We want a classroom microscope with one eyepiece, for secondary schools that buy by the set. About 20,000 a year. Pupils need roughly 150, 300 and 450 times, each within 10%, and something centred at one power must still be in view at the next. It takes ordinary 75 x 25 x 1 mm slides. Give it 15 mm of focus travel so thick things fit, let either hand focus it, and don't let the focus sink by itself. Pupils unscrew everything they can, so no lens may fall out loose.

Tall and short pupils share a bench, so the line of sight must go from vertical to at least 40 degrees back and stay where it's put. Changing it should take 3 to 10 N at the eyepiece, and it mustn't fall over when left. They'll also lean on the eyepiece with 30 N at the end of that movement, and force the focus control with 0.4 N m at its end. Neither should break anything. It has to work by a window and also from its own light, with a change-over of a few seconds, and the lamp must not burn while daylight is in use. Schools stock AA cells and 2.5 V, 0.3 A torch bulbs with the E10 screw cap, so use two cells and one bulb. A short circuit must not cook the cells. Rooms are dry, so no sealing.

The cupboards have 250 mm between shelves, and it must go in however it was left. Keep it under 850 g, since pupils carry two at a time. We make small metal instruments. We don't grind glass, so lenses are bought in, and the bench hands assemble and adjust but don't file or scrape parts to fit.

# The design

**What the classroom asks**

The optics are modest; the handling is not. The worst loads are 30 N at the eyepiece and 0.4 N m at the focus knob, both against end stops. Centring is the fine requirement. The eyepiece's 5 mm field stop shows only about 0.29 mm of specimen at the highest power, so an objective 0.14 mm off axis loses a centred object. I aim for 0.05 mm.

**Leaning back without a prism**

A fixed stand with a prism under the eyepiece gives one viewing angle, not a range from 0 to 40 degrees, and adds a bought part to align. I hinge the whole arm 47 mm above the table instead. It goes from upright to 45 degrees.

The arm sits between two uprights with a 15 mm fibre washer on each side. Two nested disc springs under the bolt head clamp them with about 570 N. At friction 0.15 to 0.2 and a mean radius of 5.5 mm, the brake is 2 x 0.15 x 570 x 5.5 = 0.94 N m, up to 1.25 N m. The weight needs an estimated 0.14 N m. The springs soften the loss of clamp as the fibre wears, and the nut resets it.

A rib on the base stops the arm's tail when upright, and a post takes the arm's back at 45 degrees. They stand free of the uprights, which the bolt draws inwards.

**Three powers from bought single lenses**

Two plano-convex lenses of 30 and 10 mm focal length, about 22 mm apart, make a 16.7 mm eyepiece: 250 / 16.7 = 15 times. Objectives of 10, 5.5 and 4 mm focal length give 10.3, 20.4 and 28.8 times. Each has its own stop of 1.8, 1.0 or 0.8 mm to keep a simple lens sharp. Colour stays uncorrected.

The lenses sit at different heights in equal barrels, so all three focus about 1.4 mm below the tip and little refocusing is needed. Objective lenses lie under retainers cemented into the barrels. Eye lens, spacer and field lens are cemented to the eye cap and unscrew as one.

**Changing power above the slide**

Three objectives to screw in by hand would get lost. A turret with an upright axis keeps idle tips as low as the working one, 1.4 mm above the specimen. I lean the turret axis 14 degrees and the objectives back by as much. The working one is then in line, and the idle tips stay at least 4 mm higher.

The brass disc is 39.4 mm across. A spring leaf drops a conical pip into one of three rim notches. Each notch is cut in the same clamping as its objective seat, so the error between them stays small.

**Focus that stays put**

A screw of 0.5 mm pitch would need 30 turns for 15 mm. A rack and a 12-tooth pinion of module 0.4 move pi x 0.4 x 12 = 15 mm a turn, with a 24.5 mm knob on each side.

The pinion lies in an open seat, and a spring plate presses its shaft home with about 50 N. Dragging on two sides at 2 mm radius, that gives 2 x 0.15 x 50 x 2 = 30 N mm, or 12.5 N at the rack. The moving tube weighs an estimated 2 N.

The tube has 0.05 mm clearance in a 47 mm sleeve, so the objective tip can stray 0.05 / 47 x 69 = 0.07 mm either way. The upper tube's knurled ring lands on the sleeve with the tip 0.4 mm above a bare slide. A screw in a slot ends the upward travel.

**One drum for window and lamp**

A lamp fixed on the axis stands in the mirror's light, so one of them must move anyway. I put a 27 mm mirror in one end of a 30 mm drum and the bulb in the other. The drum turns over in a yoke, and the yoke swivels 15 degrees each way to aim the mirror. The horseshoe base leaves room for the bulb when it hangs down.

Turning the drum is also the switch. With the bulb facing the stage, a pin behind it wipes onto a bronze strip on the arm. Current returns through socket, drum, pivots and yoke, so no wire twists with the drum. A resettable fuse (0.5 A hold, 1 A trip) sits at the positive terminal.

**Making 20,000 a year**

That number pays for dies. Base, arm, stage, turret plate and drum are zinc die castings: open shells with draft, machined only where other parts fit. Aluminium would weigh 40% as much for the same shape, but weight low down in the base keeps the stand up.

Tubes, turret disc and barrels are turned brass. The rack is brass and the pinion free-cutting steel. Yoke, slide clips and leaf springs are stamped. The tray, spacer and retainers are moulded in ABS; the lamp holder and contact bush are glass-filled nylon, which stands the bulb's heat better. So is the cover, for its stiffness.

Lenses, mirror, bulb, cells, standard screws, disc springs, washers and fuse are bought.

**Putting it together**

Objectives, turret, eyepiece and drum are built as units. The body tube with its rack slides into the sleeve and gets its stop screw. Pinion, pressure plate and knobs follow, then upper tube, eyepiece, turret, stage and slide clips. The switch and the yoke with its drum go on the arm's tail, their leads already soldered on.

The arm is lowered between the uprights with its fibre washers and bolted, and the nut sets the brake. The leads are threaded into the base and soldered to the battery tray's fuse and terminal. Tray, cells and cover close the base.

**Check against the brief**

- Powers: met, at 154, 306 and about 432 times: 4% off at most, of the 10% allowed. The lens order must keep focal lengths within the rest.
- Object stays in view: missed at worst. The sleeve's play can shift the tip by 2 x 0.07 = 0.14 mm, enough to lose the object, so a spring must hold the tube to one side. The cast turret plate and stamped leaf are not sure to hold 0.05 mm either, and have to be tested.
- Slides: met by calculation; a slide overhangs the 71 mm stage by 2 mm at each end. Loose, it could slip when the arm leans far back, so two spring clips press on it with about 2.5 N each. At friction 0.15 they hold 2 x 0.15 x 2.5 = 0.75 N, and a slide weighs 0.05 N.
- Focus travel: met, 15 mm. The turret then stands 0.4 mm under the sleeve. A sleeve 1.4 mm longer would guide the tube better, but, with the same gap, end the travel at 13.6 mm.
- Either hand, no sinking: met by calculation, with two knobs and 12.5 N of drag against the tube's 2 N. At the highest power the depth of focus is only about a degree of knob, so it needs a light touch.
- No loose lenses: met; all are cemented, or held by cemented retainers.
- Viewing angle: met, 0 to 45 degrees for the 40 asked. It stays put, as the brake's 0.94 N m exceeds the weight's 0.14 N m.
- Force to tilt: met by calculation, 5 to 9 N including the weight, of the 3 to 10 N allowed. The friction is assumed, so the bench must set the nut with a spring balance at the eyepiece. The other hand must hold the base.
- Standing when left: met by estimate; at 45 degrees with the tube up, the centre of gravity is 67 mm inside the heel.
- 30 N at the eyepiece: to be tested. With the tube up it is 5 N m, or about 520 N on the post at 45 degrees and 320 N on the rib when upright. The arm's curved back also pushes the post backwards with about 130 N, 7.6 mm above the rib. Together that makes some 120 MPa at the post's root, unless friction takes a part. Rib and post are 6 mm wide for this: at 3 mm it would be 240 MPa, near zinc's yield. Post and 1.4 mm deck both need a trial. These loads arise in full only if the base is held. At 45 degrees with the tube up, the eyepiece is 95 mm behind the hinge. With a heel at 47 mm, about 5 N down on it would tip a free stand over. The heel is at 87 mm, for some 46 g more: 30 x (95 - 87) = 240 N mm meets 8.0 x 67 = 536 N mm. That covers a push straight down; at the eyepiece, 190 mm up, a backward push of 536 / 190 = 2.8 N still tips a free stand. A lean square to the tube pushes back with 30 x sin 45 = 21 N, so the trial must include the fall, which may break nothing. If anything breaks, the base needs a bench clamp.
- 0.4 N m at the knob: missed. It puts 0.4 / 0.0024 = 167 N on one small tooth and can dent it. The teeth also push the shaft outwards with 167 x tan 20 = 61 N, against the plate's 50 N. The knobs must slip on the shaft at about 0.1 N m, which leaves 42 N on the tooth and 15 N outwards, and must be kept from pulling off as they turn. How the slip is sprung and the knobs are held has still to be worked out, and the slip needs a wear test.
- Daylight and lamp: met, in less than half a turn of the drum. Turning to the mirror breaks the circuit, but a drum left lamp-up stays lit. With the yoke swivelled, the lamp may light well off the axis, so the strip's shape must be worked out over the whole swivel.
- Cells and bulb: met. Two fresh cells overdrive a 2.5 V bulb and shorten its life.
- Short circuit: to be tested; shorts beyond the fuse are covered. Ahead of it, a dented steel cover could bridge the terminals, so the cover is 1.2 mm glass-filled nylon, which is also some 20 g lighter than 0.6 mm steel.
- Height: met, 222 mm of the 250 at worst, tube up and leaning about 15 degrees.
- Mass: to be weighed. The estimate is 812 g with two cells of 23 g, which is too near 850 g to rest on an estimate.
- Bought lenses, no hand fitting: met; the bench only sets friction and checks centring.

**Not yet fit to lean on**

The model that follows doesn't have the slipping knobs or the spring against the tube's play. Its release waits for them, for the contact strip's shape and for the tests above.

design.py (build123d, millimetres) builds the pieces and their assembly, and ends with product, the parts list, where each made piece names the folder of its shop programs. Its other words: bodies: what moves as one, the first standing still; joins: how the copies of a body hold; joints: a tree, each at 0 in the pose drawn; holds_by: the pair that keeps a setting, or hand, or load; flexible: thin and springy; stops: copies that meet at the end of a range; couples: gears, screws, belts and cables; springs: their two ends; cables: drawn only; order: each copy with the way it comes from, and how far; show: about six seconds of the product at work; set: formed after fitting; tube: a soft hose that may be pinched shut; bends: pressed aside as the other moves; yearly: how many are made in a year; spec: the ratings, loads, sizes and flows of such a product. Part 1 of 3:

FILE: design.py
"""Student microscope, 150x, 300x and 450x: tilting arm, rack focus, triple turret, mirror and lamp in one drum."""
from functools import cache
from math import acos, atan2, cos, degrees, pi, radians, sin, sqrt, tan

from build123d import *


PAN_HEADS = {1.6: (3.2, 1), 2: (4, 1.3), 2.5: (5, 1.5)}  # ISO 1580: diameter and height
PITCH = {1.6: 0.35, 2: 0.4, 2.5: 0.45, 3: 0.5, 4: 0.7}
FINE = 0.5  # pitch of the optical threads
RUN_OUT = 0.6  # counterbore for the plain end of a shoulder screw's thread
WAVE_T, WAVE_GAP = 0.5, 0.7  # a DIN 137 wave washer presses in a gap of 0.5 to 0.9

# Base: its outline is a chain of arcs (radius, angle) from the heel, round the toe, into the horseshoe, with a straight flank at the widest place
BASE_H, BASE_HEEL, BASE_FLANK, BASE_WALL, BASE_DECK, BASE_DRAFT = 20, 87, 40, 1.5, 1.4, 1
BASE_ARCS = [(30, 61), (60, 18), (190, 11), (190, 8.5), (12.5, 81.5), (5.5, 95), (100, -13), (35, -25)]
FOOT_H, FOOT_FROM, FOOT_TO = 0.5, -37, 57
HINGE_Z, HINGE_D, HINGE_SEAT_Y, HINGE_SEAT_D = 47, 5, 11.3, 12.5
UPRIGHT_R, UPRIGHT_HEAD, UPRIGHT_FRONT, UPRIGHT_BACK, UPRIGHT_Y = 10.7, (0.7, 47.5), -10.4, 19.2, 13.6
UPRIGHT_CORE_X, UPRIGHT_CORE = -1.5, (13, 3.8, 16)  # length, width and height of the core in each upright
TILT, TILT_MAX = 15, 45
STOP_W, STOP_RIB_Z, STOP_POST, STOP_POST_Z = 6, 31.5, (10.5, 13.3), 40  # tilt stops: a rib and its post stand free of the uprights, which the bolt can draw in
FRICTION_D, FRICTION_T, FRICTION_SEAT = 15, 1.5, 0.5  # fibre washers lie in recesses of the arm, and fill the gaps to the uprights
CHEEK_Y, CHEEK_CAST, CHEEK_CUTTER, CHEEK_FOOT = 7, 6.6, 63, 38  # the uprights' inner faces, milled and as cast
HINGE_SPRING, HINGE_SPRING_CONE, HINGE_SPRING_PRESS = (5.2, 10, 0.5), 0.25, 0.16  # two DIN 2093 A10 in one another, drawn free: their 570 N brake the tilt with about 1 N m
BOSS_D, BOSS_TAP = 6, 5.5  # screw bosses under the deck
COVER_Z, COVER_T, COVER_FRONT, COVER_GAP = 1.7, 1.2, -25, 0.3  # bottom cover, of plastic so that it can't bridge the terminals
COVER_SCREWS = [(78, 0), (-19, 24), (-19, -24)]
LEAD_AT, LEAD_D, LEAD_HOLE, TIE_Z, LEAD_SLOT = (-6.6, 0), 1, 4, 16, 9  # both leads leave through a grommet between the uprights
GROMMET_D, GROMMET_BORE, GROMMET_FLANGE, GROMMET_PANEL = 6.5, 2.5, 1.2, 1

# Battery tray for two AA (IEC R6) cells
CELL_D, CELL_L, CELL_PITCH = 14.3, 50.3, 14.9
TRAY_X, TRAY_W, TRAY_L, TRAY_H, TRAY_WALL, TRAY_FLOOR = 8.4, 32.4, 55.8, 14.8, 1.3, 1
TRAY_SCREW_Y, TRAY_NOTCH, FINGER_W, FINGER_Z = 10, 1.2, 18, 6
TRAY_Z = BASE_H - BASE_DECK
CELL_Z = TRAY_FLOOR + CELL_D / 2
TERMINAL_T, TERMINAL_W, TERMINAL_R, TERMINAL_LEG, BRIDGE_BAR = 0.2, 6, 0.8, 12.3, 3
TERMINAL_BENDS = [(TERMINAL_LEG, 180, TERMINAL_R), (0.5, -14, TERMINAL_R), (5.4, 40, TERMINAL_R), (1.2, 0, 0)]  # (straight, angle, inside radius)
TERMINAL_FREE = 6  # degrees that each leaf is bent further: it presses by 1 mm, and still meets the shortest cell, 49.2
FOLD_Z, RIVET_Z, RIVET_HOLE, RIVET_GRIP = TRAY_H - TRAY_NOTCH, 3.5, 2.1, 1.68
FUSE_D, FUSE_T, FUSE_WIRE, FUSE_PITCH, FUSE_LEGS = 7.4, 3.1, 0.5, 5.1, (14, 6.5)

# Arm: x and z from the hinge, with the tube upright
ARM_W, ARM_DRAFT, AXIS_X = 12, 1.5, -34.5
OUTER_C, OUTER_R, INNER_C, INNER_R = (-39.3, 34.5), 62, (-30.5, 40), 39.5
THROAT = [(-19.8, 69.9), (-15.5, 73.7), (-8, 72.5)]
SHOULDER_Z, BLOCK_X = 89, -15
SLEEVE_D, SLEEVE_FOOT, SLEEVE_TOP, SLEEVE_R, SLEEVE_BLEND, BORE_D = 26, 69.7, 116.5, 1, 2, 19
BRACKET_X, BRACKET_FOOT, CHIN_X, CHIN_Z = -13.5, 4, -12.3, -2.3
TAIL_FRONT, TAIL_BACK, TAIL_END, HEEL_Z, SPOT_D, SPOT = -10.7, -0.5, -18.5, -4.8, 7.5, 0.5
LIP_X, SWIVEL = -13.9, 15  # a lip over the yoke lets it swivel so far to either side
SEAT_Z, EAR_X, EAR_Y, EAR_D, EAR_T, EAR_HOLE = 14.5, -12, 9, 7, 3.5, 2.7  # ears that carry the stage
CHANNEL_W, CHANNEL_FLOOR, CHANNEL_FROM, CHANNEL_TO = 6, 2.8, 5.5, 85.5  # the arm's back is cored out
STOP_SCREW, STOP_SCREW_Y, STOP_SCREW_Z, STOP_SLOT_W, STOP_SLOT_FLOOR = 2.5, 13.2, 86, 3, 7.9  # a screw in the far side of the sleeve runs in a slot of the tube
HUB_CORES = [(7.5, 0.5), (-6.5, 7.5), (-7.5, 1.5), (-6.3, -4.2)]  # cored pockets behind the uprights
STOCK = 0.4  # left on the castings for machining

# Stage
STAGE_Z, STAGE_FRONT, STAGE_BACK, STAGE_W, STAGE_T, STAGE_R, STAGE_WALL = 23, -30.5, 29, 71, 6, 3, 1.3
LIGHT_D, CLIP_X, CLIP_Y = 10, 19.5, 24.5
CLIP_T, CLIP_W, CLIP_HOLE, CLIP_BENDS = 0.3, 5, 2.7, [(6, -20, 1), (4, 30, 1), (7.9, -30, 1), (3, 0, 0)]  # a slide lifts the clip's toe by 0.9 mm, which presses with 2.5 N

# Focus: 15 mm a turn of the knob
MODULE, TEETH, SHIFT, PINION_W, PINION_Z, SHAFT_D, SHAFT_L = 0.4, 12, 0.3, 5.6, 101.5, 4, 34
RACK_SEAT, RACK_T, RACK_W, RACK_END, RACK_GAPS = 8.8, 1.6, 5, 6, range(-13, 4)  # gaps counted from the pinion
RACK_LINE = RACK_SEAT + RACK_T - MODULE
RACK_PITCH = pi * MODULE
RACK_FROM, RACK_TO = round(RACK_GAPS[0] * RACK_PITCH - RACK_END), round(RACK_GAPS[-1] * RACK_PITCH + RACK_END)
RACK_SCREWS, RACK_HEAD = (RACK_FROM + 3, RACK_TO - 3), RACK_T - 0.1
KEYWAY_W, KEYWAY_TO = RACK_W + 0.1, RACK_SEAT + RACK_T + 0.2
PINION_X = AXIS_X + RACK_LINE + MODULE * (TEETH / 2 + SHIFT) + 0.03
SLOT_W, POCKET_W, POCKET_H = SHAFT_D + 0.05, PINION_W + 0.1, 6.6  # the pinion's seat
PLATE_T, PLATE_W, PLATE_L, PLATE_SCREW, PLATE_HOLE = 0.5, 7, 24, 9.5, 2.2
PLATE_WING, PLATE_SLOPE, PLATE_R, PLATE_FOOT, PLATE_PRESS = 7, 60, 2, 1, 0.35  # 50 N on the journals drag with 0.03 N m
KNOB_D, KNOB_T = 24.5, 4.5
KNOB_L, KNOB_HUB, KNOB_Y, KNOB_BORE, KNOB_DEEP = 9.5, 9, 11, SHAFT_D - 0.03, 6.5  # the hubs and the far knob
DISH_D, DISH_R, DISH = 13, 4, 0.9
STROKE = 15  # until the slot ends at the stop screw; the turret stays 0.4 clear of the sleeve

# Tubes and Huygens eyepiece, 15x; too narrow for the standard 23.2 barrel
TUBE_D, TUBE_FOOT = BORE_D - 0.05, 57
TUBE_BORE, TUBE_THREAD, TUBE_THREAD_L, UPPER_TAP = 14, 17, 4.5, 5.5
TUBE_L = SLEEVE_TOP - TUBE_FOOT
NECK_SEAT_D, NECK_SEAT_L = 15, 6  # the turret's spigot sits in the tube's foot
LOCK_Z, LOCK_ANGLE = 2.7, 30
UPPER_D, UPPER_L, RING_D, RING_T, CAP_D, CAP_T = 20.5, 34.5, 22, 2.3, 23.5, 2.7
UPPER_BORE, CAP_BOSS, CAP_BOSS_BORE, EYE_HOLE, EYE_CONE, EYE_LEAD_IN = 16, 4.5, 13.5, 4.6, 0.7, 0.3
GLASS = 1.517  # index of crown glass
EYE_LENS, FIELD_LENS = (6, 10, 1.5), (12, 30, 1.5)  # diameter, focal length, rim
FIELD_Z, STOP_D, SPACER_D, SPACER_BORE, SPACER_WALL, SPACER_SPIGOT = 13.3, 5, 14.4, 11.2, 1.2, 3  # the spacer hangs in the cap and carries the field lens

# Turret: its axis leans, and the objectives lean back by as much
LEAN, SEAM_Z, TURRET_E = 14, 44.8, 10.4
DISC_D, DISC_RIM, DISC_T = 39.4, 2.2, 4.9
DISC_FLAT, DISC_BORE, DISC_POCKET, DISC_WEB = 18, 4, 8, 1.8  # the pivot: the spring lies in a counterbore
SPRING_D, SPRING_WIRE, SPRING_COILS, SPRING_L, SPRING_FREE = 7.6, 0.6, 2, 3.2, 6.7  # holds the disc up with 6.6 N, light enough for the detent to centre it
NOTCH_D, NOTCH_DEEP, OBJECTIVE_SEAT, OBJECTIVE_SEAT_D = 1.5, 0.7, 4.1, 14
HOOD_D, HOOD_RIM, HOOD_H, HOOD_GAP, HOOD_WALL, HOOD_SLOPE, HOOD_BOSS = 39.2, 4.6, 6.3, 0.15, 1.7, 20, 10.5
NECK_D, NECK_BORE, SPIGOT_D, SPIGOT_L = 19, 10.4, NECK_SEAT_D - 0.08, 5.5
LEAF_T, LEAF_Z, LEAF_H, LEAF_ANGLE, LEAF_W, LEAF_R, NOSE_D, NOSE_H, NOSE_Z = 0.3, 4.9, 5.4, 34, 3.5, 0.8, 0.8, 0.75, -1.8
LEAF_SLIT, LEAF_ROOT, LEAF_BEND, LEAF_PRESS = 0.6, 0.6, 34, 0.6  # two slits lengthen the tongue; it is drawn free, and presses into a notch with 2 N
BARREL_D, BARREL_L, COLLAR_D, COLLAR_L, STEP_D, STEP_L = 8, 16.3, 13.5, 4, 10.5, 1.6
BARREL_THREAD, BARREL_THREAD_L, BARREL_BORE, BARREL_MOUTH, RETAINER_L, RETAINER_BORE = 8, 3.6, 5, 2.2, 3, 2
OBJECTIVES = {10: (10, 8.8), 20: (5.5, 3.4), 30: (4, 1.7)}  # power: focal length, lens seat above the tip
APERTURES = {10: 1.8, 20: 1, 30: 0.8}  # each barrel has its own stop, drilled in the lens seat: NA 0.09, 0.10 and 0.13
OBJECTIVE_LENS_D, OBJECTIVE_LENS_RIM = 3, 1
FUNNEL, MOUTH_END = 1.15, -1  # where the drills for bore and mouth end, from the lens seat

# Mirror and lamp drum: z toward the mirror, from the pivots
DRUM_Z, DRUM_TILT, YOKE_ROLL = -9, 43, 7
DRUM_D, DRUM_TOP, DRUM_END, DRUM_WALL, DRUM_LEDGE, DRUM_BOSS_D = 30, 10.5, -7.2, 1.3, 22.6, 6.4
MIRROR_D, MIRROR_T, MIRROR_Z = 27, 1, 8.5
HOLDER_END, HOLDER_TOP, HOLDER_WALL, HOLDER_PAD_X, HOLDER_KEY = -12.3, -3, 1.4, 11.3, 5
SOCKET_D, SOCKET_FROM, SOCKET_TO, SOCKET_MOUTH = 12.6, -7, 2.5, 10
E10_D, E10_PITCH, E10_DEEP, E10_CAP = 9.6, 1.814, 8.5, 9.5  # IEC 60061 E10: the contact's depth under the thread's mouth, and the cap's threaded length
BULB_D, BULB_L, BULB_FOOT = 11, 24, 5
PIN_D, PIN_Z, PIN_L, PIN_TIP = 2, -7.4, 10, 18  # the finger pin turns the drum
SET_SCREW, SET_SCREW_L, SET_SCREW_Z, RIB_W = 2.5, 10, -4.7, 4.5
CONTACT_D, CONTACT_ANGLE, CONTACT_ROOT, CONTACT_TIP, CONTACT_CLEAR = 2, 30, -4, 19, 3.6  # the bulb's foot seats on the contact pin, which leaves the drum on its far side
CONTACT_Z = BULB_FOOT + CONTACT_D / 2
YOKE_T, YOKE_W, YOKE_Y, YOKE_DEEP, YOKE_FLAT, YOKE_EYE = 1.2, 5.5, 16.7, 20.8, 5, 6
YOKE_BACK = YOKE_DEEP + YOKE_T
PIVOT_WASHER, PIVOT_GAP, PIVOT_PRESS = (3.2, 6, 0.25), 0.6, 0.2  # curved washers, drawn free: 30 N each brake the drum with about 0.05 N m
STUD_D, STUD_L, STUD_JOURNAL, STUD_SPIGOT, STUD_HEAD, NUT_AF, NUT_T = 3, 16, 8.2, 2.6, (3.8, 0.4), 5.5, 2.4  # the stud behind its hexagon
BUSH_T, BUSH_W, BUSH_SPIGOT, BUSH_LIP = 1, 5, 3.2, 3  # the switch, on the arm's tail
STRIP_T, STRIP_W, STRIP_R, STRIP_Z, STRIP_LEGS = 0.2, 4, 0.6, -7.4, (3.6, 6.3, 6)  # its legs run round the far side: root, link and pad
WING_W, WING_BENDS, TAB_W, TAB_L, TAB_HOLE = 5, [(STRIP_W / 2 + 0.3, -45, STRIP_R), (1.8, 0, 0)], 3, 5.5, 1.2  # lead-in and solder tab
PIVOT_D, PIVOT_HEAD, PIVOT_THREAD = 3.1, (6, 2), (2, 4)
TURRET_SCREW_HEAD, TURRET_SCREW_THREAD = (7.6, 1.4), (2.5, 4)
HINGE_NUT_D, HINGE_NUT_T, HINGE_NUT_R, SPANNER_D, SPANNER_R, SPANNER_DEEP = 12, 4, 0.8, 2, 4.2, 1.6
HINGE_THREAD, BOLT_HEAD = 4, (11, 2.5)  # the bolt's head is on the far side

UP, DOWN = (Align.CENTER, Align.CENTER, Align.MIN), (Align.CENTER, Align.CENTER, Align.MAX)
CUT = Mode.SUBTRACT


def polar(r, angle, centre=(0, 0)):
    return (centre[0] + r * cos(radians(angle)), centre[1] + r * sin(radians(angle)))


def on_circle(centre, r, z):
    return (centre[0] + sqrt(r * r - (z - centre[1]) ** 2), z)


def turned(*profile):
    """A solid of revolution about z from corners (r, z) or (r, z, fillet)."""
    with BuildPart() as solid:
        with BuildSketch(Plane.XZ) as section:
            Polygon(*[p[:2] for p in profile], align=None)
            for r, z, size in (p for p in profile if len(p) > 2):
                fillet(section.vertices().sort_by_distance((r, z, 0))[0], size)
        revolve(axis=Axis.Z)
    return solid.part


def bore(at, along, d, depth, point=False):
    """Cuts a hole into the piece being built, with or without the drill's point."""
    with Locations(Plane(at, z_dir=along)):
        add(turned((0, 0), (d / 2, 0), (d / 2, depth), (0, depth + 0.3 * d * point)), mode=CUT)


def tapped(at, along, d, depth):
    bore(at, along, d - PITCH[d], depth + 1.5 * PITCH[d] + 0.1, point=True)
    bore(at, along, d, depth)


def knurl(d, z0, z1, count, deep=0.25):
    """Cuts straight ribs into a rim."""
    with BuildSketch(Plane.XY.offset(z0)) as grooves:
        with PolarLocations(d / 2, count):
            Polygon((-deep, 0), (0.1, -deep - 0.1), (0.1, deep + 0.1), align=None)
    extrude(grooves.sketch, z1 - z0, mode=CUT)


def strip(start, heading, bends, t):
    """The section of a bent strip, from its middle line: (straight, angle, inside radius) in turn."""
    with BuildSketch() as section:
        with BuildLine():
            for length, angle, r in bends:
                start = PolarLine(start, length, heading) @ 1
                if angle:
                    start = JernArc(start, polar(1, heading), r + t / 2, angle) @ 1
                    heading += angle
        trace(line_width=t)
    return section.sketch


def sag(f, r):
    """How far a plano-convex lens falls away from its vertex at radius r."""
    curve = f * (GLASS - 1)
    return curve - sqrt(curve * curve - r * r)


# ---------------------------------------------------------------- stand

@cache
def base_outline():
    with BuildSketch() as plan:
        with BuildLine():
            at, heading = Vector(BASE_HEEL, 0), 90
            for r, angle in BASE_ARCS:
                if heading == 180:
                    at = Line(at, at - Vector(BASE_FLANK, 0)) @ 1
                at = JernArc(at, polar(1, heading), r, angle) @ 1
                heading += angle
            JernArc(at, polar(1, heading), at.Y / cos(radians(heading)), 270 - heading)
            mirror(about=Plane.XZ)
        make_face()
    return plan.sketch


BACK_ARC = Vector(OUTER_C[0], 0, OUTER_C[1]).rotate(Axis.Y, TILT_MAX) + Vector(0, 0, HINGE_Z)  # centre of the arm's back, at full tilt
BASE_TAPS = [*[(x, y, COVER_Z + COVER_T) for x, y in COVER_SCREWS], *[(TRAY_X, s * TRAY_SCREW_Y, TRAY_Z) for s in (-1, 1)]]


@cache
def upright():
    top = UPRIGHT_HEAD[1] + UPRIGHT_R + 1
    with BuildPart() as cheek:
        with BuildSketch(Plane.XZ):
            with BuildLine():
                head = CenterArc(UPRIGHT_HEAD, UPRIGHT_R, 0, 180, mode=Mode.PRIVATE)
                feet = [Vector(x, BASE_H - 1) for x in (UPRIGHT_BACK, UPRIGHT_FRONT)]
                ends = []
                for foot, side in zip(feet, (1, -1)):
                    way = foot - Vector(UPRIGHT_HEAD)
                    ends.append(polar(UPRIGHT_R, degrees(atan2(way.Y, way.X) + side * acos(UPRIGHT_R / way.length)), UPRIGHT_HEAD))
                Polyline(ends[0], *feet, ends[1])
                ThreePointArc(ends[0], head @ 0.5, ends[1])
            make_face()
        extrude(amount=2 * UPRIGHT_Y, both=True)
        with BuildSketch(Plane.YZ):
            Polygon(*[(CHEEK_CAST + (z - HINGE_Z) * tan(radians(0.8)), z) for z in (top, 0)], *[(UPRIGHT_Y - (z - BASE_H) * tan(radians(2)), z) for z in (0, top)], align=None)
        extrude(amount=2 * UPRIGHT_BACK, both=True, mode=Mode.INTERSECT)
        fillet([e for e in cheek.faces().sort_by(Axis.Y)[-1].edges() if e.center().Z > BASE_H], 1)
    return cheek.part


def tilt_stops():
    """The arm's tail meets the rib's front when it is upright, and its back lies on the post at full tilt."""
    with BuildPart() as stops:
        for (front, back), top in (((TAIL_BACK, STOP_POST[1]), STOP_RIB_Z), (STOP_POST, STOP_POST_Z)):
            with BuildSketch(Plane.XY.offset(top)):
                with Locations(((front + back) / 2, 0)):
                    RectangleRounded(back - front, STOP_W, 0.5)
            extrude(amount=BASE_H - 1 - top, taper=-1)
        with Locations(Plane(BACK_ARC, z_dir=(0, 1, 0))):
            Cylinder(OUTER_R, ARM_W, mode=CUT)
    return stops.part


@cache
def base_casting():
    with BuildPart() as base:
        extrude(base_outline(), BASE_H, dir=(0, 0, 1), taper=BASE_DRAFT)
        fillet(base.edges().group_by(Axis.Z)[-1], 0.6)
        extrude(offset(base_outline(), -BASE_WALL, mode=Mode.PRIVATE), TRAY_Z, dir=(0, 0, 1), taper=BASE_DRAFT * 1.3, mode=CUT)
        fillet(base.edges().filter_by_position(Axis.Z, TRAY_Z - 0.1, TRAY_Z + 0.1), 0.5)
        with Locations(((FOOT_FROM + FOOT_TO) / 2, 0, 0)):
            Box(FOOT_TO - FOOT_FROM, 4 * BASE_HEEL, FOOT_H, align=UP, mode=CUT)
        add([upright(), upright().mirror(Plane.XZ)])
        add(tilt_stops())
        deck = base.faces().filter_by(Plane.XY).filter_by_position(Axis.Z, BASE_H - 0.1, BASE_H + 0.1)[0]
        fillet([e for foot in deck.inner_wires() for e in foot.edges()], 0.7)
        for x, y, z in BASE_TAPS[:3]:
            with Locations((x, y, z)):
                Cone(BOSS_D / 2, BOSS_D / 2 + 0.02 * (TRAY_Z - z), TRAY_Z - z, align=UP)
        with BuildSketch(Plane.XY.offset(TRAY_Z)):
            with Locations(*[(UPRIGHT_CORE_X, s * TRAY_SCREW_Y) for s in (-1, 1)]):
                SlotOverall(*UPRIGHT_CORE[:2])
        extrude(amount=UPRIGHT_CORE[2], taper=1.5, mode=CUT)
        fillet(base.edges(Select.LAST).group_by(Axis.Z)[-1], 0.8)
        with Locations((*LEAD_AT, TRAY_Z)):
            Cone(LEAD_HOLE / 2 + 0.06, LEAD_HOLE / 2, BASE_DECK, align=UP, mode=CUT)
            Cone(GROMMET_D / 2 + 0.2, GROMMET_D / 2 + 0.1, BASE_DECK - GROMMET_PANEL, align=UP, mode=CUT)
    return base.part


def make_base():
    with BuildPart() as base:
        add(base_casting())
        bore((0, -CHEEK_Y, CHEEK_FOOT + CHEEK_CUTTER / 2), (0, 1, 0), CHEEK_CUTTER, 2 * CHEEK_Y)
        for side in (-1, 1):
            bore((0, side * HINGE_SEAT_Y, HINGE_Z), (0, side, 0), HINGE_SEAT_D, 2)
        bore((0, -UPRIGHT_Y, HINGE_Z), (0, 1, 0), HINGE_D, 2 * UPRIGHT_Y)
        for at in BASE_TAPS:
            tapped(at, (0, 0, 1), 2.5, BOSS_TAP)
    return base.part


def cover_outline():
    with BuildSketch() as plan:
        add(base_outline())
        offset(amount=-BASE_WALL - COVER_GAP)
        split(bisect_by=Plane.YZ.offset(COVER_FRONT))
        fillet(plan.vertices().group_by(Axis.X)[0], 2)
        with Locations(*COVER_SCREWS):
            Circle(2.9 / 2, mode=CUT)
    return plan.sketch

def make_cover():
    with BuildPart() as cover:
        extrude(cover_outline(), COVER_T, dir=(0, 0, 1))
    return cover.part

def make_tray():
    """Floor on z = 0; it hangs under the deck, mouth down."""
    with BuildPart() as tray:
        with BuildSketch():
            RectangleRounded(TRAY_W, TRAY_L, 3.8)
        extrude(amount=TRAY_H, taper=0.5)
        with BuildSketch(Plane.XY.offset(TRAY_FLOOR)):
            RectangleRounded(TRAY_W - 2 * TRAY_WALL - 0.4, TRAY_L - 2 * TRAY_WALL - 0.4, 2.3)
        extrude(amount=TRAY_H, taper=-0.5, mode=CUT)
        fillet(tray.edges().filter_by_position(Axis.Z, TRAY_FLOOR - 0.1, TRAY_FLOOR + 0.1), 0.4)
        with Locations((0, 0, FOLD_Z)):
            with GridLocations(CELL_PITCH, 0, 2, 1):
                Box(TERMINAL_W + 0.3, 2 * TRAY_L, TRAY_H, align=UP, mode=CUT)
        with BuildSketch(Plane.YZ.offset(-TRAY_W)):  # a finger lifts the cells out here
            with Locations((0, FINGER_Z)):
                Trapezoid(FINGER_W, TRAY_H, 100, align=(Align.CENTER, Align.MIN))
        extrude(amount=2 * TRAY_W, mode=CUT)
        with BuildSketch():  # way for the leads
            with Locations((LEAD_AT[0] - TRAY_X + GROMMET_D / 2 + 0.3, 0)):
                RectangleRounded(LEAD_SLOT, LEAD_SLOT, 1, align=(Align.MAX, Align.CENTER))
        extrude(amount=TRAY_H, taper=-1, mode=CUT)
        for side in (-1, 1):
            bore((0, side * TRAY_SCREW_Y, 0), (0, 0, 1), 2.9, TRAY_FLOOR)
            bore((side * CELL_PITCH / 2, -TRAY_L / 2, RIVET_Z), (0, 1, 0), RIVET_HOLE, TRAY_L)
    return tray.part


def make_terminal():
    """Riveted to the outside of the tray's end wall (y = 0); it folds over the wall, and its leaf springs against the cell."""
    with BuildPart() as terminal:
        extrude(Plane.YZ * strip((TERMINAL_T / 2, FOLD_Z - TERMINAL_LEG), 90, TERMINAL_BENDS, TERMINAL_T), TERMINAL_W / 2, dir=(1, 0, 0), both=True)
        bore((0, 0, RIVET_Z), (0, 1, 0), RIVET_HOLE, TERMINAL_T)
    return terminal.part


def make_bridge():
    with BuildPart() as bridge:
        with Locations((0, TERMINAL_T / 2, FOLD_Z - TERMINAL_LEG)):
            Box(CELL_PITCH - TERMINAL_W, TERMINAL_T, BRIDGE_BAR, align=UP)
        with GridLocations(CELL_PITCH, 0, 2, 1):
            add(make_terminal())
    return bridge.part


# ---------------------------------------------------------------- arm and stage

VALLEY_X, VALLEY_H = PINION_X + SHAFT_D / 2 - 0.8, 7  # recess for the pressure plate's legs
LIP_Z = DRUM_Z + YOKE_W / 2 / cos(radians(SWIVEL)) + ARM_W / 2 * (tan(radians(SWIVEL)) - tan(radians(ARM_DRAFT)))
STOP_SCREW_AT, STRIP_SCREW_AT = (AXIS_X, STOP_SCREW_Y, STOP_SCREW_Z), (TAIL_FRONT, 0, DRUM_Z + STRIP_Z)


@cache
def arm_casting():
    back, deck = BLOCK_X + STOCK, SEAT_Z - 1.5
    with BuildPart() as arm:
        with BuildSketch(Plane.XZ) as side:
            with BuildLine():
                knee, heel, shoulder = on_circle(INNER_C, INNER_R, deck), on_circle(OUTER_C, OUTER_R, HEEL_Z), on_circle(OUTER_C, OUTER_R, SHOULDER_Z)
                throat = on_circle(INNER_C, INNER_R, THROAT[2][1])
                ThreePointArc(THROAT[0], THROAT[1], throat)
                RadiusArc(throat, knee, INNER_R)
                lip = [(CHIN_X, CHIN_Z), (LIP_X, CHIN_Z), (LIP_X, LIP_Z), (TAIL_FRONT, LIP_Z)]
                Polyline(knee, (BRACKET_X, deck), (BRACKET_X, BRACKET_FOOT), (CHIN_X, BRACKET_FOOT), *lip, (TAIL_FRONT, TAIL_END), (TAIL_BACK, TAIL_END), (TAIL_BACK, HEEL_Z), heel)
                RadiusArc(heel, shoulder, -OUTER_R)
                Polyline(shoulder, (back, SHOULDER_Z), (back, SLEEVE_TOP - 0.5), (AXIS_X + 6, SLEEVE_TOP - 0.5), (AXIS_X + 6, THROAT[0][1]), THROAT[0])
            make_face()
            fillet(side.vertices().sort_by_distance((back, SLEEVE_TOP, 0))[0], 2)
            fillet(side.vertices().sort_by_distance((*shoulder, 0))[0], 3)
        extrude(amount=ARM_W / 2, both=True, taper=ARM_DRAFT)
        fillet([e for e in arm.edges() if abs(e.center().Y) > ARM_W / 2 - 0.01 and e.geom_type != GeomType.LINE and e.length > 10], 0.8)
        with Locations((AXIS_X, 0)):
            add(turned((0, SLEEVE_FOOT), (SLEEVE_D / 2, SLEEVE_FOOT, SLEEVE_R), (SLEEVE_D / 2, SLEEVE_TOP, SLEEVE_R), (0, SLEEVE_TOP)))
        fillet([e for e in arm.edges().filter_by(Axis.Z) if e.length > 40 and abs(e.center().Y) > 1], SLEEVE_BLEND)
        with Locations(Plane(STOP_SCREW_AT, z_dir=(0, -1, 0))):
            Cone(BOSS_D / 2, BOSS_D / 2 + 0.3, 1.5, align=UP)
        with BuildSketch(Plane.XZ):
            with Locations((EAR_X, SEAT_Z - EAR_T / 2 + STOCK / 2)):
                Rectangle(EAR_D + 0.5, EAR_T + STOCK + 0.2)
        extrude(amount=EAR_Y + EAR_D / 2, both=True, taper=0.9)
        with BuildSketch(Plane.XZ):
            with Locations((VALLEY_X, PINION_Z)):
                Polygon((0, -VALLEY_H / 2), (9, -VALLEY_H), (9, VALLEY_H), (0, VALLEY_H / 2), align=None)
        extrude(amount=ARM_W / 2 + 1, both=True, taper=-ARM_DRAFT, mode=CUT)
        add([sleeve_core(SLEEVE_FOOT), sleeve_core(SLEEVE_TOP), arm_channel(), back_cores()], mode=CUT)
        for x, z, web in [(0, 0, 0), *[(*at, 1.2) for at in HUB_CORES]]:
            for way in (-1, 1):
                with Locations(Plane((x, way * web, z), z_dir=(0, way, 0))):
                    Cone(2.1, 2.3, ARM_W / 2 - web, align=UP, mode=CUT)
        for way in (-1, 1):
            bore((0, way * (ARM_W / 2 - FRICTION_SEAT), 0), (0, way, 0), FRICTION_D + 0.2, 1)
    return arm.part


def sleeve_core(mouth):
    """One of the two tapered cores that meet in the sleeve's middle."""
    r, middle = BORE_D / 2 - 0.3, (SLEEVE_FOOT + SLEEVE_TOP) / 2
    return Pos(AXIS_X) * turned((0, middle), (r - 0.5, middle), (r, mouth), (0, mouth))


@cache
def arm_channel():
    with BuildPart() as core:
        with BuildSketch(Plane.YZ.offset(BLOCK_X + 1)):
            with Locations((0, (CHANNEL_FROM + CHANNEL_TO) / 2)):
                RectangleRounded(CHANNEL_W, CHANNEL_TO - CHANNEL_FROM - 1, 1)
        extrude(amount=40, taper=-1.2)
        with Locations(Plane.XZ * Pos(*INNER_C)):
            Cylinder(INNER_R + CHANNEL_FLOOR, 2 * ARM_W, mode=CUT)
        with Locations((BLOCK_X, 0, 0)):
            Box(2 * ARM_W, 2 * ARM_W, 2 * ARM_W, mode=CUT)
    return core.part


def back_cores():
    # Pockets (floor x, y, z, width, height) for the pinion, behind the sleeve, in the tail and beside the plate's screws
    pockets = [(AXIS_X + 7, 0, PINION_Z, POCKET_W, POCKET_H), (-22.5, 0, 80.5, 5.4, 8), *[(-8.7, y, -15.4, 1.8, 2.8) for y in (-3.1, 3.1)], (-8, 0, DRUM_Z, 1.9, 1.9),
               *[(-22, y, PINION_Z + z, 1.6, 4.2) for y in (-3.2, 3.2) for z in (-PLATE_SCREW, PLATE_SCREW)]]
    with BuildPart() as cores:
        for x, y, z, w, h in pockets:
            with BuildSketch(Plane.YZ.offset(x)):
                with Locations((y, z)):
                    RectangleRounded(w, h, 0.6)
            extrude(amount=15, taper=-1.8)
    return cores.part


PLATE_TAPS = [(BLOCK_X, 0, PINION_Z + s * PLATE_SCREW) for s in (-1, 1)]
PLATE_TAP, STRIP_TAP, STOP_TAP = 4.2, 5.2, 5.5


def make_arm():
    with BuildPart() as arm:
        add(arm_casting())
        bore((AXIS_X, 0, SLEEVE_FOOT), (0, 0, 1), BORE_D, SLEEVE_TOP - SLEEVE_FOOT)
        with Locations((AXIS_X + KEYWAY_TO / 2, 0, SLEEVE_FOOT)):
            Box(KEYWAY_TO, KEYWAY_W, SLEEVE_TOP - SLEEVE_FOOT, align=UP, mode=CUT)
        with Locations((EAR_X, 0, SEAT_Z)):
            Box(EAR_D + 2, 2 * SLEEVE_D, 2, align=UP, mode=CUT)
        with Locations((BLOCK_X + 1, 0, SHOULDER_Z + 0.3)):
            Box(2, SLEEVE_D, SLEEVE_D + 4, align=UP, mode=CUT)
        with Locations((PINION_X + SHAFT_D / 2, 0, PINION_Z)):
            Box(2 * SHAFT_D, SLEEVE_D, SLOT_W, mode=CUT)
        bore((0, -ARM_W, 0), (0, 1, 0), HINGE_D, 2 * ARM_W)
        bore((TAIL_FRONT + SPOT, 0, DRUM_Z), (-1, 0, 0), SPOT_D, 3)
        bore((TAIL_BACK - SPOT, 0, DRUM_Z), (1, 0, 0), SPOT_D, 1)
        bore((TAIL_FRONT, 0, DRUM_Z), (1, 0, 0), STUD_D + 0.1, TAIL_BACK - TAIL_FRONT)
        for side in (-1, 1):
            bore((EAR_X, side * EAR_Y, SEAT_Z), (0, 0, -1), EAR_HOLE, EAR_T + 1)
        for at in PLATE_TAPS:
            tapped(at, (-1, 0, 0), 2, PLATE_TAP)
        tapped(STRIP_SCREW_AT, (1, 0, 0), 2, STRIP_TAP)
        tapped(STOP_SCREW_AT, (0, -1, 0), STOP_SCREW, STOP_TAP)
    return arm.part


STAGE_TAPS = [(EAR_X - AXIS_X, s * EAR_Y, SEAT_Z - STAGE_Z) for s in (-1, 1)]


@cache
def stage_casting():
    """Top face on z = 0, light hole at the origin."""
    length, middle, deep = STAGE_BACK - STAGE_FRONT, (STAGE_BACK + STAGE_FRONT) / 2, STAGE_T - STAGE_WALL
    with BuildPart() as stage:
        with BuildSketch():
            with Locations((middle, 0)):
                RectangleRounded(length, STAGE_W, STAGE_R)
        extrude(amount=-STAGE_T, taper=-1.2)
        fillet(stage.edges().group_by(Axis.Z)[-1], 0.4)
        with BuildSketch(Plane.XY.offset(-STAGE_T)):  # cored out between ribs
            with Locations((middle, 0)):
                RectangleRounded(length - 2 * STAGE_WALL, STAGE_W - 2 * STAGE_WALL, STAGE_R - STAGE_WALL)
            with GridLocations(0, 2 * EAR_Y, 1, 2):
                Rectangle(2 * length, STAGE_WALL, mode=CUT)
        extrude(amount=deep, taper=3, mode=CUT)
        fillet(stage.edges().filter_by_position(Axis.Z, -STAGE_WALL - 0.1, -STAGE_WALL + 0.1), 0.5)
        for at, high in [*[(p, STAGE_Z - SEAT_Z) for p in STAGE_TAPS], *[((CLIP_X, s * CLIP_Y, -STAGE_T + 1), STAGE_T - 1) for s in (-1, 1)]]:
            with Locations(at):
                Cone(BOSS_D / 2, BOSS_D / 2 + 0.2, high - 1, align=UP)
        with Locations((0, 0, -STAGE_WALL)):
            Cone(LIGHT_D / 2 + 0.1, LIGHT_D / 2, STAGE_WALL, align=UP, mode=CUT)
    return stage.part


def make_stage():
    with BuildPart() as stage:
        add(stage_casting())
        for side in (-1, 1):
            tapped((CLIP_X, side * CLIP_Y, 0), (0, 0, -1), 2.5, BOSS_TAP)
        for at in STAGE_TAPS:
            tapped(at, (0, 0, 1), 2.5, BOSS_TAP)
    return stage.part


def make_slide_clip():
    """Its foot lies on the stage (z = 0), with the screw at the origin; drawn free, without a slide."""
    with BuildPart() as clip:
        extrude(Plane.XZ * strip((CLIP_BENDS[0][0] / 2, CLIP_T / 2), 180, CLIP_BENDS, CLIP_T), CLIP_W / 2, dir=(0, 1, 0), both=True)
        bore((0, 0, 0), (0, 0, 1), CLIP_HOLE, CLIP_T)
    return clip.part


def shoulder_screw_outline(head, d, length, thread):
    """A domed head on z = 0, a plain shoulder, and a rolled thread that stops one pitch short of it."""
    (head_d, head_h), (m, thread_l) = head, thread
    blank, end = m / 2 - 0.325 * PITCH[m], -length - thread_l
    run_out = [(blank, -length), (blank, -length - PITCH[m]), (m / 2, -length - PITCH[m])]
    return [(0, head_h), (head_d / 2, head_h, 0.7 * head_h), (head_d / 2, 0), (d / 2, 0), (d / 2, -length), *run_out, (m / 2, end), (0, end)]


def slot_width(head):
    return round(head[0] / 9, 1)


def shoulder_screw(head, d, length, thread):
    with BuildPart() as screw:
        add(turned(*shoulder_screw_outline(head, d, length, thread)))
        with Locations((0, 0, head[1])):
            Box(2 * head[0], slot_width(head), head[1], mode=CUT)
    return screw.part


SPRING_STACK = 2 * HINGE_SPRING[2] + HINGE_SPRING_CONE - HINGE_SPRING_PRESS
HINGE_BOLT = (BOLT_HEAD, HINGE_D - 0.06, round(2 * HINGE_SEAT_Y + SPRING_STACK - 1.5, 1), (HINGE_THREAD, HINGE_NUT_T + 1.7))
PIVOT_SCREW = (PIVOT_HEAD, PIVOT_D, YOKE_T + PIVOT_GAP, PIVOT_THREAD)
TURRET_SCREW = (TURRET_SCREW_HEAD, DISC_BORE - 0.04, DISC_WEB + SPRING_L, TURRET_SCREW_THREAD)


def make_hinge_bolt():
    return shoulder_screw(*HINGE_BOLT)


def make_pivot_screw():
    return shoulder_screw(*PIVOT_SCREW)


def make_turret_screw():
    return shoulder_screw(*TURRET_SCREW)


def make_hinge_nut():
    with BuildPart() as nut:
        add(turned((HINGE_THREAD / 2, 0), (HINGE_NUT_D / 2, 0), (HINGE_NUT_D / 2, HINGE_NUT_T, HINGE_NUT_R), (HINGE_THREAD / 2, HINGE_NUT_T)))
        for side in (-1, 1):
            bore((side * SPANNER_R, 0, HINGE_NUT_T), (0, 0, -1), SPANNER_D, SPANNER_DEEP, point=True)
    return nut.part


# ---------------------------------------------------------------- focus

LOCK_WAYS = [Vector(polar(1, s * LOCK_ANGLE)) for s in (-1, 1)]
LOCK_R = TUBE_D / 2 - 0.2  # the countersunk heads stay 0.1 inside the sleeve's bore
SUNK_HEAD, SUNK_D, SUNK_HOLE = (3, 1), 3.6, 1.7  # ISO 2009 M1.6, and its countersink to ISO 15065
STOP_SLOT = [STOP_SCREW_Z - TUBE_FOOT + z for z in ((STOP_SLOT_W - STOP_SCREW) / 2 - STROKE, 0.5)]  # centres of the slot's ends
RELIEF_W, RELIEF = 1.1, 0.4


def countersunk(at, along):
    with Locations(Plane(at, z_dir=along)):
        add(turned((0, -0.5), (SUNK_D / 2 + 0.5, -0.5), (SUNK_HOLE / 2, (SUNK_D - SUNK_HOLE) / 2), (SUNK_HOLE / 2, 2.5), (0, 2.5)), mode=CUT)


def make_body_tube():
    r, m, top = TUBE_D / 2, TUBE_THREAD / 2, TUBE_L + TUBE_THREAD_L
    rack_z = PINION_Z - TUBE_FOOT
    with BuildPart() as tube:
        add(turned((NECK_SEAT_D / 2, 0), (r, 0), (r, TUBE_L), (m - RELIEF, TUBE_L), (m - RELIEF, TUBE_L + RELIEF_W), (m, TUBE_L + RELIEF_W), (m, top - 0.4), (m - 0.4, top),
                   (TUBE_BORE / 2, top), (TUBE_BORE / 2, NECK_SEAT_L), (NECK_SEAT_D / 2, NECK_SEAT_L)))
        with BuildSketch(Plane.YZ.offset(RACK_SEAT)):  # the rack's bed
            with Locations((0, rack_z + (RACK_FROM + RACK_TO) / 2)):
                SlotCenterToCenter(RACK_TO - RACK_FROM, RACK_W + 0.04, rotation=90)
        extrude(amount=2, mode=CUT)
        with BuildSketch(Plane.XZ.offset(-STOP_SLOT_FLOOR)):
            with Locations((0, sum(STOP_SLOT) / 2)):
                SlotCenterToCenter(STOP_SLOT[1] - STOP_SLOT[0], STOP_SLOT_W, rotation=90)
        extrude(amount=-2, mode=CUT)
        for z in RACK_SCREWS:
            bore((r, 0, rack_z + z), (-1, 0, 0), 1.6, 4)
        for way in LOCK_WAYS:
            countersunk(way * LOCK_R + Vector(0, 0, LOCK_Z), -way)
    return tube.part


def make_rack():
    """Back on x = 0; z = 0 is the gap that faces the pinion when the tube is down."""
    flank, root = tan(radians(20)), RACK_T - 2.25 * MODULE
    with BuildPart() as rack:
        with Locations((RACK_T / 2, 0, RACK_FROM)):
            Box(RACK_T, RACK_W, RACK_TO - RACK_FROM, align=UP)
        with BuildSketch(Plane.XZ):
            with Locations(*[(0, k * RACK_PITCH) for k in RACK_GAPS]):
                narrow, wide = RACK_PITCH / 4 - 1.25 * MODULE * flank, RACK_PITCH / 4 + MODULE * flank
                Polygon((root, -narrow), (RACK_T, -wide), (RACK_T, wide), (root, narrow), align=None)
        extrude(amount=RACK_W, both=True, mode=CUT)
        for z in RACK_SCREWS:
            countersunk((RACK_HEAD, 0, z), (-1, 0, 0))
    return rack.part


PINION_D = MODULE * (TEETH + 2 + 2 * SHIFT)
BACKLASH = 0.03


def make_pinion():
    """Its ends are knurled, and the knobs pressed over them."""
    pressure, pitch_r = radians(20), MODULE * TEETH / 2
    base_r, root_r = pitch_r * cos(pressure), PINION_D / 2 - 2.25 * MODULE
    half = (RACK_PITCH / 2 + 2 * SHIFT * MODULE * tan(pressure) - BACKLASH) / (2 * pitch_r) + tan(pressure) - pressure
    radii = [base_r + k * (PINION_D / 2 - base_r) / 5 for k in range(6)]
    flank = [(r, degrees(half - tan(acos(base_r / r)) + acos(base_r / r))) for r in radii]
    with BuildPart() as shaft:
        Cylinder(SHAFT_D / 2, SHAFT_L)
        chamfer(shaft.edges().filter_by(GeomType.CIRCLE), 0.3)
        with BuildSketch():
            with BuildLine():
                for k in range(TEETH):
                    rise, fall = ([polar(r, k * 360 / TEETH + s * a) for r, a in flank] for s in (-1, 1))
                    Spline(rise)
                    Line(rise[-1], fall[-1])
                    Spline(fall)
                    turn = (k + 1) * 360 / TEETH - flank[0][1]
                    Polyline(fall[0], polar(root_r, k * 360 / TEETH + flank[0][1]), polar(root_r, turn), polar(base_r, turn))
            make_face()
        extrude(amount=PINION_W / 2, both=True)
    return shaft.part


PLATE_STEP, PLATE_BACK, PLATE_ARCS = BLOCK_X - PINION_X - SHAFT_D / 2 + PLATE_PRESS, PLATE_W + PLATE_T, 2 * PLATE_R + PLATE_T
PLATE_LEG = (PLATE_STEP - PLATE_ARCS * (1 - cos(radians(PLATE_SLOPE)))) / sin(radians(PLATE_SLOPE))
PLATE_BENDS = [(length, s * PLATE_SLOPE, PLATE_R) for length, s in ((PLATE_FOOT, -1), (PLATE_LEG, 1), (PLATE_BACK, 1), (PLATE_LEG, -1))] + [(PLATE_FOOT, 0, 0)]


def make_pressure_plate():
    """A leaf whose two feet press the journals into their seat, either side of the teeth."""
    run = PLATE_ARCS * sin(radians(PLATE_SLOPE)) + PLATE_LEG * cos(radians(PLATE_SLOPE))
    with BuildPart() as plate:
        with BuildSketch(Plane.YZ):
            RectangleRounded(PLATE_W, PLATE_L, 1)
            with GridLocations(0, 2 * PLATE_SCREW, 1, 2):
                Circle(PLATE_HOLE / 2, mode=CUT)
        extrude(amount=PLATE_T)
        toe = (PLATE_T / 2 - PLATE_STEP, -PLATE_BACK / 2 - run - PLATE_FOOT)
        extrude(strip(toe, 90, PLATE_BENDS, PLATE_T), PLATE_WING / 2, dir=(0, 0, 1), both=True)
    return plate.part

def make_knob():
    r, back = KNOB_D / 2, KNOB_L - KNOB_T
    with BuildPart() as knob:
        add(turned((0, 0), (KNOB_HUB / 2, 0), (KNOB_HUB / 2, back), (r - 0.4, back), (r, back + 0.4), (r, KNOB_L - 0.4), (r - 0.4, KNOB_L), (0, KNOB_L)))
        with BuildSketch(Plane.XZ):
            with Locations((DISH_D / 2, KNOB_L + DISH_R - DISH)):
                Circle(DISH_R)
        revolve(axis=Axis.Z, mode=CUT)
        bore((0, 0, 0), (0, 0, 1), KNOB_BORE, KNOB_DEEP, point=True)
        knurl(KNOB_D, back, KNOB_L, 80)
    return knob.part


# ---------------------------------------------------------------- optics

def make_lens(d, f, rim):
    """Plano-convex, flat face on z = 0."""
    with BuildPart() as lens:
        with BuildSketch(Plane.XZ):
            with BuildLine():
                top = (0, rim + sag(f, d / 2))
                TangentArc(top, (d / 2, rim), tangent=(1, 0))
                Polyline((d / 2, rim), (d / 2, 0), (0, 0), top)
            make_face()
        revolve(axis=Axis.Z)
    return lens.part


def lens_face(d, f, rim, r):
    """The height of a lens's curved face over its flat one, at radius r."""
    return rim + sag(f, d / 2) - sag(f, r)


EYE_Z = UPPER_L + EYE_LENS[2]  # like FIELD_Z, a lens's flat face above the upper tube's foot
TAP_BORE, TAP_BORE_L = TUBE_THREAD - FINE, UPPER_TAP + 1.5


def make_upper_tube():
    with BuildPart() as tube:
        add(turned((UPPER_BORE / 2, 0), (RING_D / 2, 0), (RING_D / 2, RING_T), (UPPER_D / 2, RING_T), (UPPER_D / 2, UPPER_L), (UPPER_BORE / 2, UPPER_L)))
        for z, way in ((0, 1), (UPPER_L, -1)):
            bore((0, 0, z), (0, 0, way), TAP_BORE, TAP_BORE_L)
            bore((0, 0, z), (0, 0, way), TUBE_THREAD, UPPER_TAP)
        knurl(RING_D, 0, RING_T, 64)
    return tube.part


def make_eye_cap():
    """It seats on the upper tube. Eye lens and spacer are cemented in it, so the eyepiece comes out as one."""
    m, r, seat = TUBE_THREAD / 2, CAP_D / 2, EYE_LENS[0] / 2 + 0.05
    with BuildPart() as cap:
        add(turned((CAP_BOSS_BORE / 2, 0), (CAP_BOSS_BORE / 2, -CAP_BOSS), (m - 0.4, -CAP_BOSS), (m, 0.4 - CAP_BOSS), (m, -RELIEF_W), (m - RELIEF, -RELIEF_W), (m - RELIEF, 0),
                   (r, 0), (r, CAP_T, 0.4), (EYE_HOLE / 2 + EYE_CONE, CAP_T), (EYE_HOLE / 2, CAP_T - EYE_CONE), (EYE_HOLE / 2, 0)))
        bore((0, 0, 0), (0, 0, 1), 2 * seat, EYE_LENS[2])
        Cone(seat + EYE_LEAD_IN, seat, EYE_LEAD_IN, align=UP, mode=CUT)
        knurl(CAP_D, 0, CAP_T, 84)
    return cap.part


SPACER_FOOT, SPACER_L = -FIELD_LENS[2] - 0.5, UPPER_L - CAP_BOSS - FIELD_Z  # its mouth and its shoulder, from the field lens's seat
STOP_Z = EYE_Z - lens_face(*EYE_LENS, 0) - EYE_LENS[1] - FIELD_Z  # the stop lies in the eye lens's focus


def make_spacer():
    r, inside, seat, spigot, top = SPACER_D / 2, SPACER_BORE / 2, FIELD_LENS[0] / 2 + 0.05, CAP_BOSS_BORE / 2 - 0.03, SPACER_L + SPACER_SPIGOT
    stop = [(inside - 0.15, STOP_Z + SPACER_WALL, 0.4), (STOP_D / 2 + 0.6, STOP_Z + SPACER_WALL), (STOP_D / 2, STOP_Z), (inside - 0.15, STOP_Z, 0.4)]
    return turned((seat, 0), (seat, SPACER_FOOT), (r, SPACER_FOOT), (r - 0.25, SPACER_L), (spigot, SPACER_L), (spigot - 0.04, top), (inside, top), *stop, (inside, 0))


def barrel_outline():
    """From the thread's end down to the tip; the shoulder is z = 0."""
    m, c, step = BARREL_THREAD / 2, COLLAR_D / 2, -COLLAR_L - STEP_L
    return [(m - 0.4, BARREL_THREAD_L), (m, BARREL_THREAD_L - 0.4), (m, RELIEF_W), (m - RELIEF, RELIEF_W), (m - RELIEF, 0), (c, 0), (c, 0.3 - COLLAR_L), (c - 0.3, -COLLAR_L),
            (STEP_D / 2, -COLLAR_L), (STEP_D / 2, step + 0.5), (BARREL_D / 2, step - 0.3), (BARREL_D / 2, 0.4 - BARREL_L), (BARREL_D / 2 - 0.4, -BARREL_L)]


def make_barrel(power):
    """The bore's cone leads the lens into its seat, and the stop lies under it."""
    seat, stop = OBJECTIVES[power][1] - BARREL_L, APERTURES[power] / 2
    with BuildPart() as barrel:
        add(turned((stop, BARREL_THREAD_L), *barrel_outline(), (stop, -BARREL_L)))
        bore((0, 0, -BARREL_L), (0, 0, 1), BARREL_MOUTH, BARREL_L + seat + MOUTH_END, point=True)
        bore((0, 0, BARREL_THREAD_L), (0, 0, -1), BARREL_BORE, BARREL_THREAD_L - seat - FUNNEL, point=True)
        bore((0, 0, seat), (0, 0, 1), OBJECTIVE_LENS_D + 0.1, FUNNEL)
        knurl(COLLAR_D, -COLLAR_L, 0, 44)
    return barrel.part


def make_barrel_10x():
    return make_barrel(10)


def make_barrel_20x():
    return make_barrel(20)


def make_barrel_30x():
    return make_barrel(30)


def make_retainer():
    """Laid on an objective's lens and cemented in the barrel."""
    r = BARREL_BORE / 2 - 0.07
    return turned((RETAINER_BORE / 2, 0), (r - 0.25, 0), (r, 0.4), (r, RETAINER_L), (RETAINER_BORE / 2 + 0.4, RETAINER_L))


# ---------------------------------------------------------------- turret

DISC_AT = Rot(0, LEAN, 0) * Pos(-TURRET_E, 0, 0)  # the disc, from where the tube's axis meets the seam
SEATS = [Rot(0, 0, a) * DISC_AT.inverse() * Pos(0, 0, -OBJECTIVE_SEAT) for a in (0, 120, 240)]
NECK_TOP = TUBE_FOOT - SEAM_Z
LEAF_WAYS = [Vector(polar(1, s * LEAF_ANGLE)) for s in (-1, 1)]
TURRET_TAP = 4.8
NOTCH_AT = (Pos(0, 0, OBJECTIVE_SEAT) * DISC_AT * Pos((DISC_D + NOTCH_D) / 2 - NOTCH_DEEP, 0, NOSE_Z)).position  # from its seat; the two are cut in one clamping


def disc_outline():
    r = DISC_D / 2
    return [(DISC_FLAT / 2, -DISC_T), (r, -DISC_RIM), (r, -0.2), (r - 0.2, 0)]


def make_turret_disc():
    with BuildPart() as disc:
        add(turned((DISC_BORE / 2, 0), (DISC_BORE / 2, -DISC_T), *disc_outline()))
        bore((0, 0, -DISC_T), (0, 0, 1), DISC_POCKET, DISC_T - DISC_WEB)
        for seat in SEATS:
            with Locations(seat):
                Cylinder(OBJECTIVE_SEAT_D / 2, 3, align=DOWN, mode=CUT)
                Cylinder(BARREL_THREAD / 2, 2 * DISC_T, align=UP, mode=CUT)
            with BuildSketch(Plane(seat).offset(NOTCH_AT.Z)):
                with Locations((NOTCH_AT.X + NOTCH_D / 2, 0)):
                    SlotCenterToCenter(NOTCH_D, NOTCH_D)
            extrude(amount=DISC_T, both=True, mode=CUT)
    return disc.part


@cache
def turret_casting():
    """The neck stands on z; the origin is where its axis meets the seam."""
    r, slope, rim = HOOD_D / 2, tan(radians(HOOD_SLOPE)), HOOD_RIM - HOOD_GAP
    with BuildPart() as hood:
        with BuildSketch(Plane.XZ) as section:
            with BuildLine():
                edge = (r - rim * slope, HOOD_RIM)
                TangentArc((0, HOOD_H), edge, tangent=(1, 0))
                Polyline(edge, (r, HOOD_GAP), (0, HOOD_GAP), (0, HOOD_H))
            make_face()
            fillet(section.vertices().sort_by_distance((*edge, 0))[0], 1)
        revolve(axis=Axis.Z)
    with BuildPart() as plate:
        with Locations(Pos(-1, 0, HOOD_H - 0.5) * Rot(0, LEAN + 5, 0)):  # the neck flows into the hood
            add(turned((0, -2), (NECK_D / 2 + 2.7, -2), (NECK_D / 2 + 2.7, -0.6), (NECK_D / 2 - 0.2, 0.1, 2.5), (NECK_D / 2 - 0.8, 3), (0, 3)))
        with Locations(DISC_AT):
            Cone(r - 0.6, r - 0.6 - 2 * HOOD_H * slope, 2 * HOOD_H, align=UP, mode=Mode.INTERSECT)
            add(hood.part)
        add(turned((0, -5), (NECK_D / 2 + 0.08, -5), (NECK_D / 2 - 0.16, NECK_TOP), (SPIGOT_D / 2 + STOCK, NECK_TOP), (SPIGOT_D / 2 + 0.3, NECK_TOP + SPIGOT_L, 1), (0, NECK_TOP + SPIGOT_L)))
        split(bisect_by=Plane(DISC_AT).offset(HOOD_GAP))
        with Locations(DISC_AT):
            inner, high = HOOD_BOSS / 2, HOOD_H - HOOD_WALL - 0.3
            Cone(inner, inner + 2 * slope, 2, align=UP)
            add(turned((inner, 0), (r - HOOD_WALL, 0), (r - HOOD_WALL - (HOOD_RIM - HOOD_WALL) * slope, HOOD_RIM - HOOD_WALL, 0.6), (inner + high * slope, high, 0.6)), mode=CUT)
        with Locations((0, 0, -2)):
            Cone(NECK_BORE / 2, NECK_BORE / 2 - 0.45, NECK_TOP + SPIGOT_L + 2, align=UP, mode=CUT)
    return plate.part


def make_turret_plate():
    with BuildPart() as plate:
        add(turret_casting())
        with Locations((0, 0, NECK_TOP)):
            add(make_washer(SPIGOT_D, NECK_D, SPIGOT_L), mode=CUT)
        tapped(DISC_AT.position, Plane(DISC_AT).z_dir, TURRET_SCREW_THREAD[0], TURRET_TAP)
        bore(DISC_AT.position, Plane(DISC_AT).z_dir, TURRET_SCREW_THREAD[0] + 0.2, HOOD_GAP + RUN_OUT, point=True)
        for ways, z in ((LOCK_WAYS, NECK_TOP + LOCK_Z), (LEAF_WAYS, LEAF_Z)):
            for way in ways:
                bore(Vector(0, 0, z), way, 1.6, NECK_D)
    return plate.part


LEAF_X, LEAF_HOLE = NECK_D / 2, 1.8
LEAF_FLAT = (LEAF_X - LEAF_R) * tan(radians(LEAF_ANGLE / 2))  # from the middle, and from each screw, to the ear's bend
LEAF_GAP = NOSE_H - (NOTCH_D - NOSE_D) / 2  # between tongue and rim when the pip sits in a notch
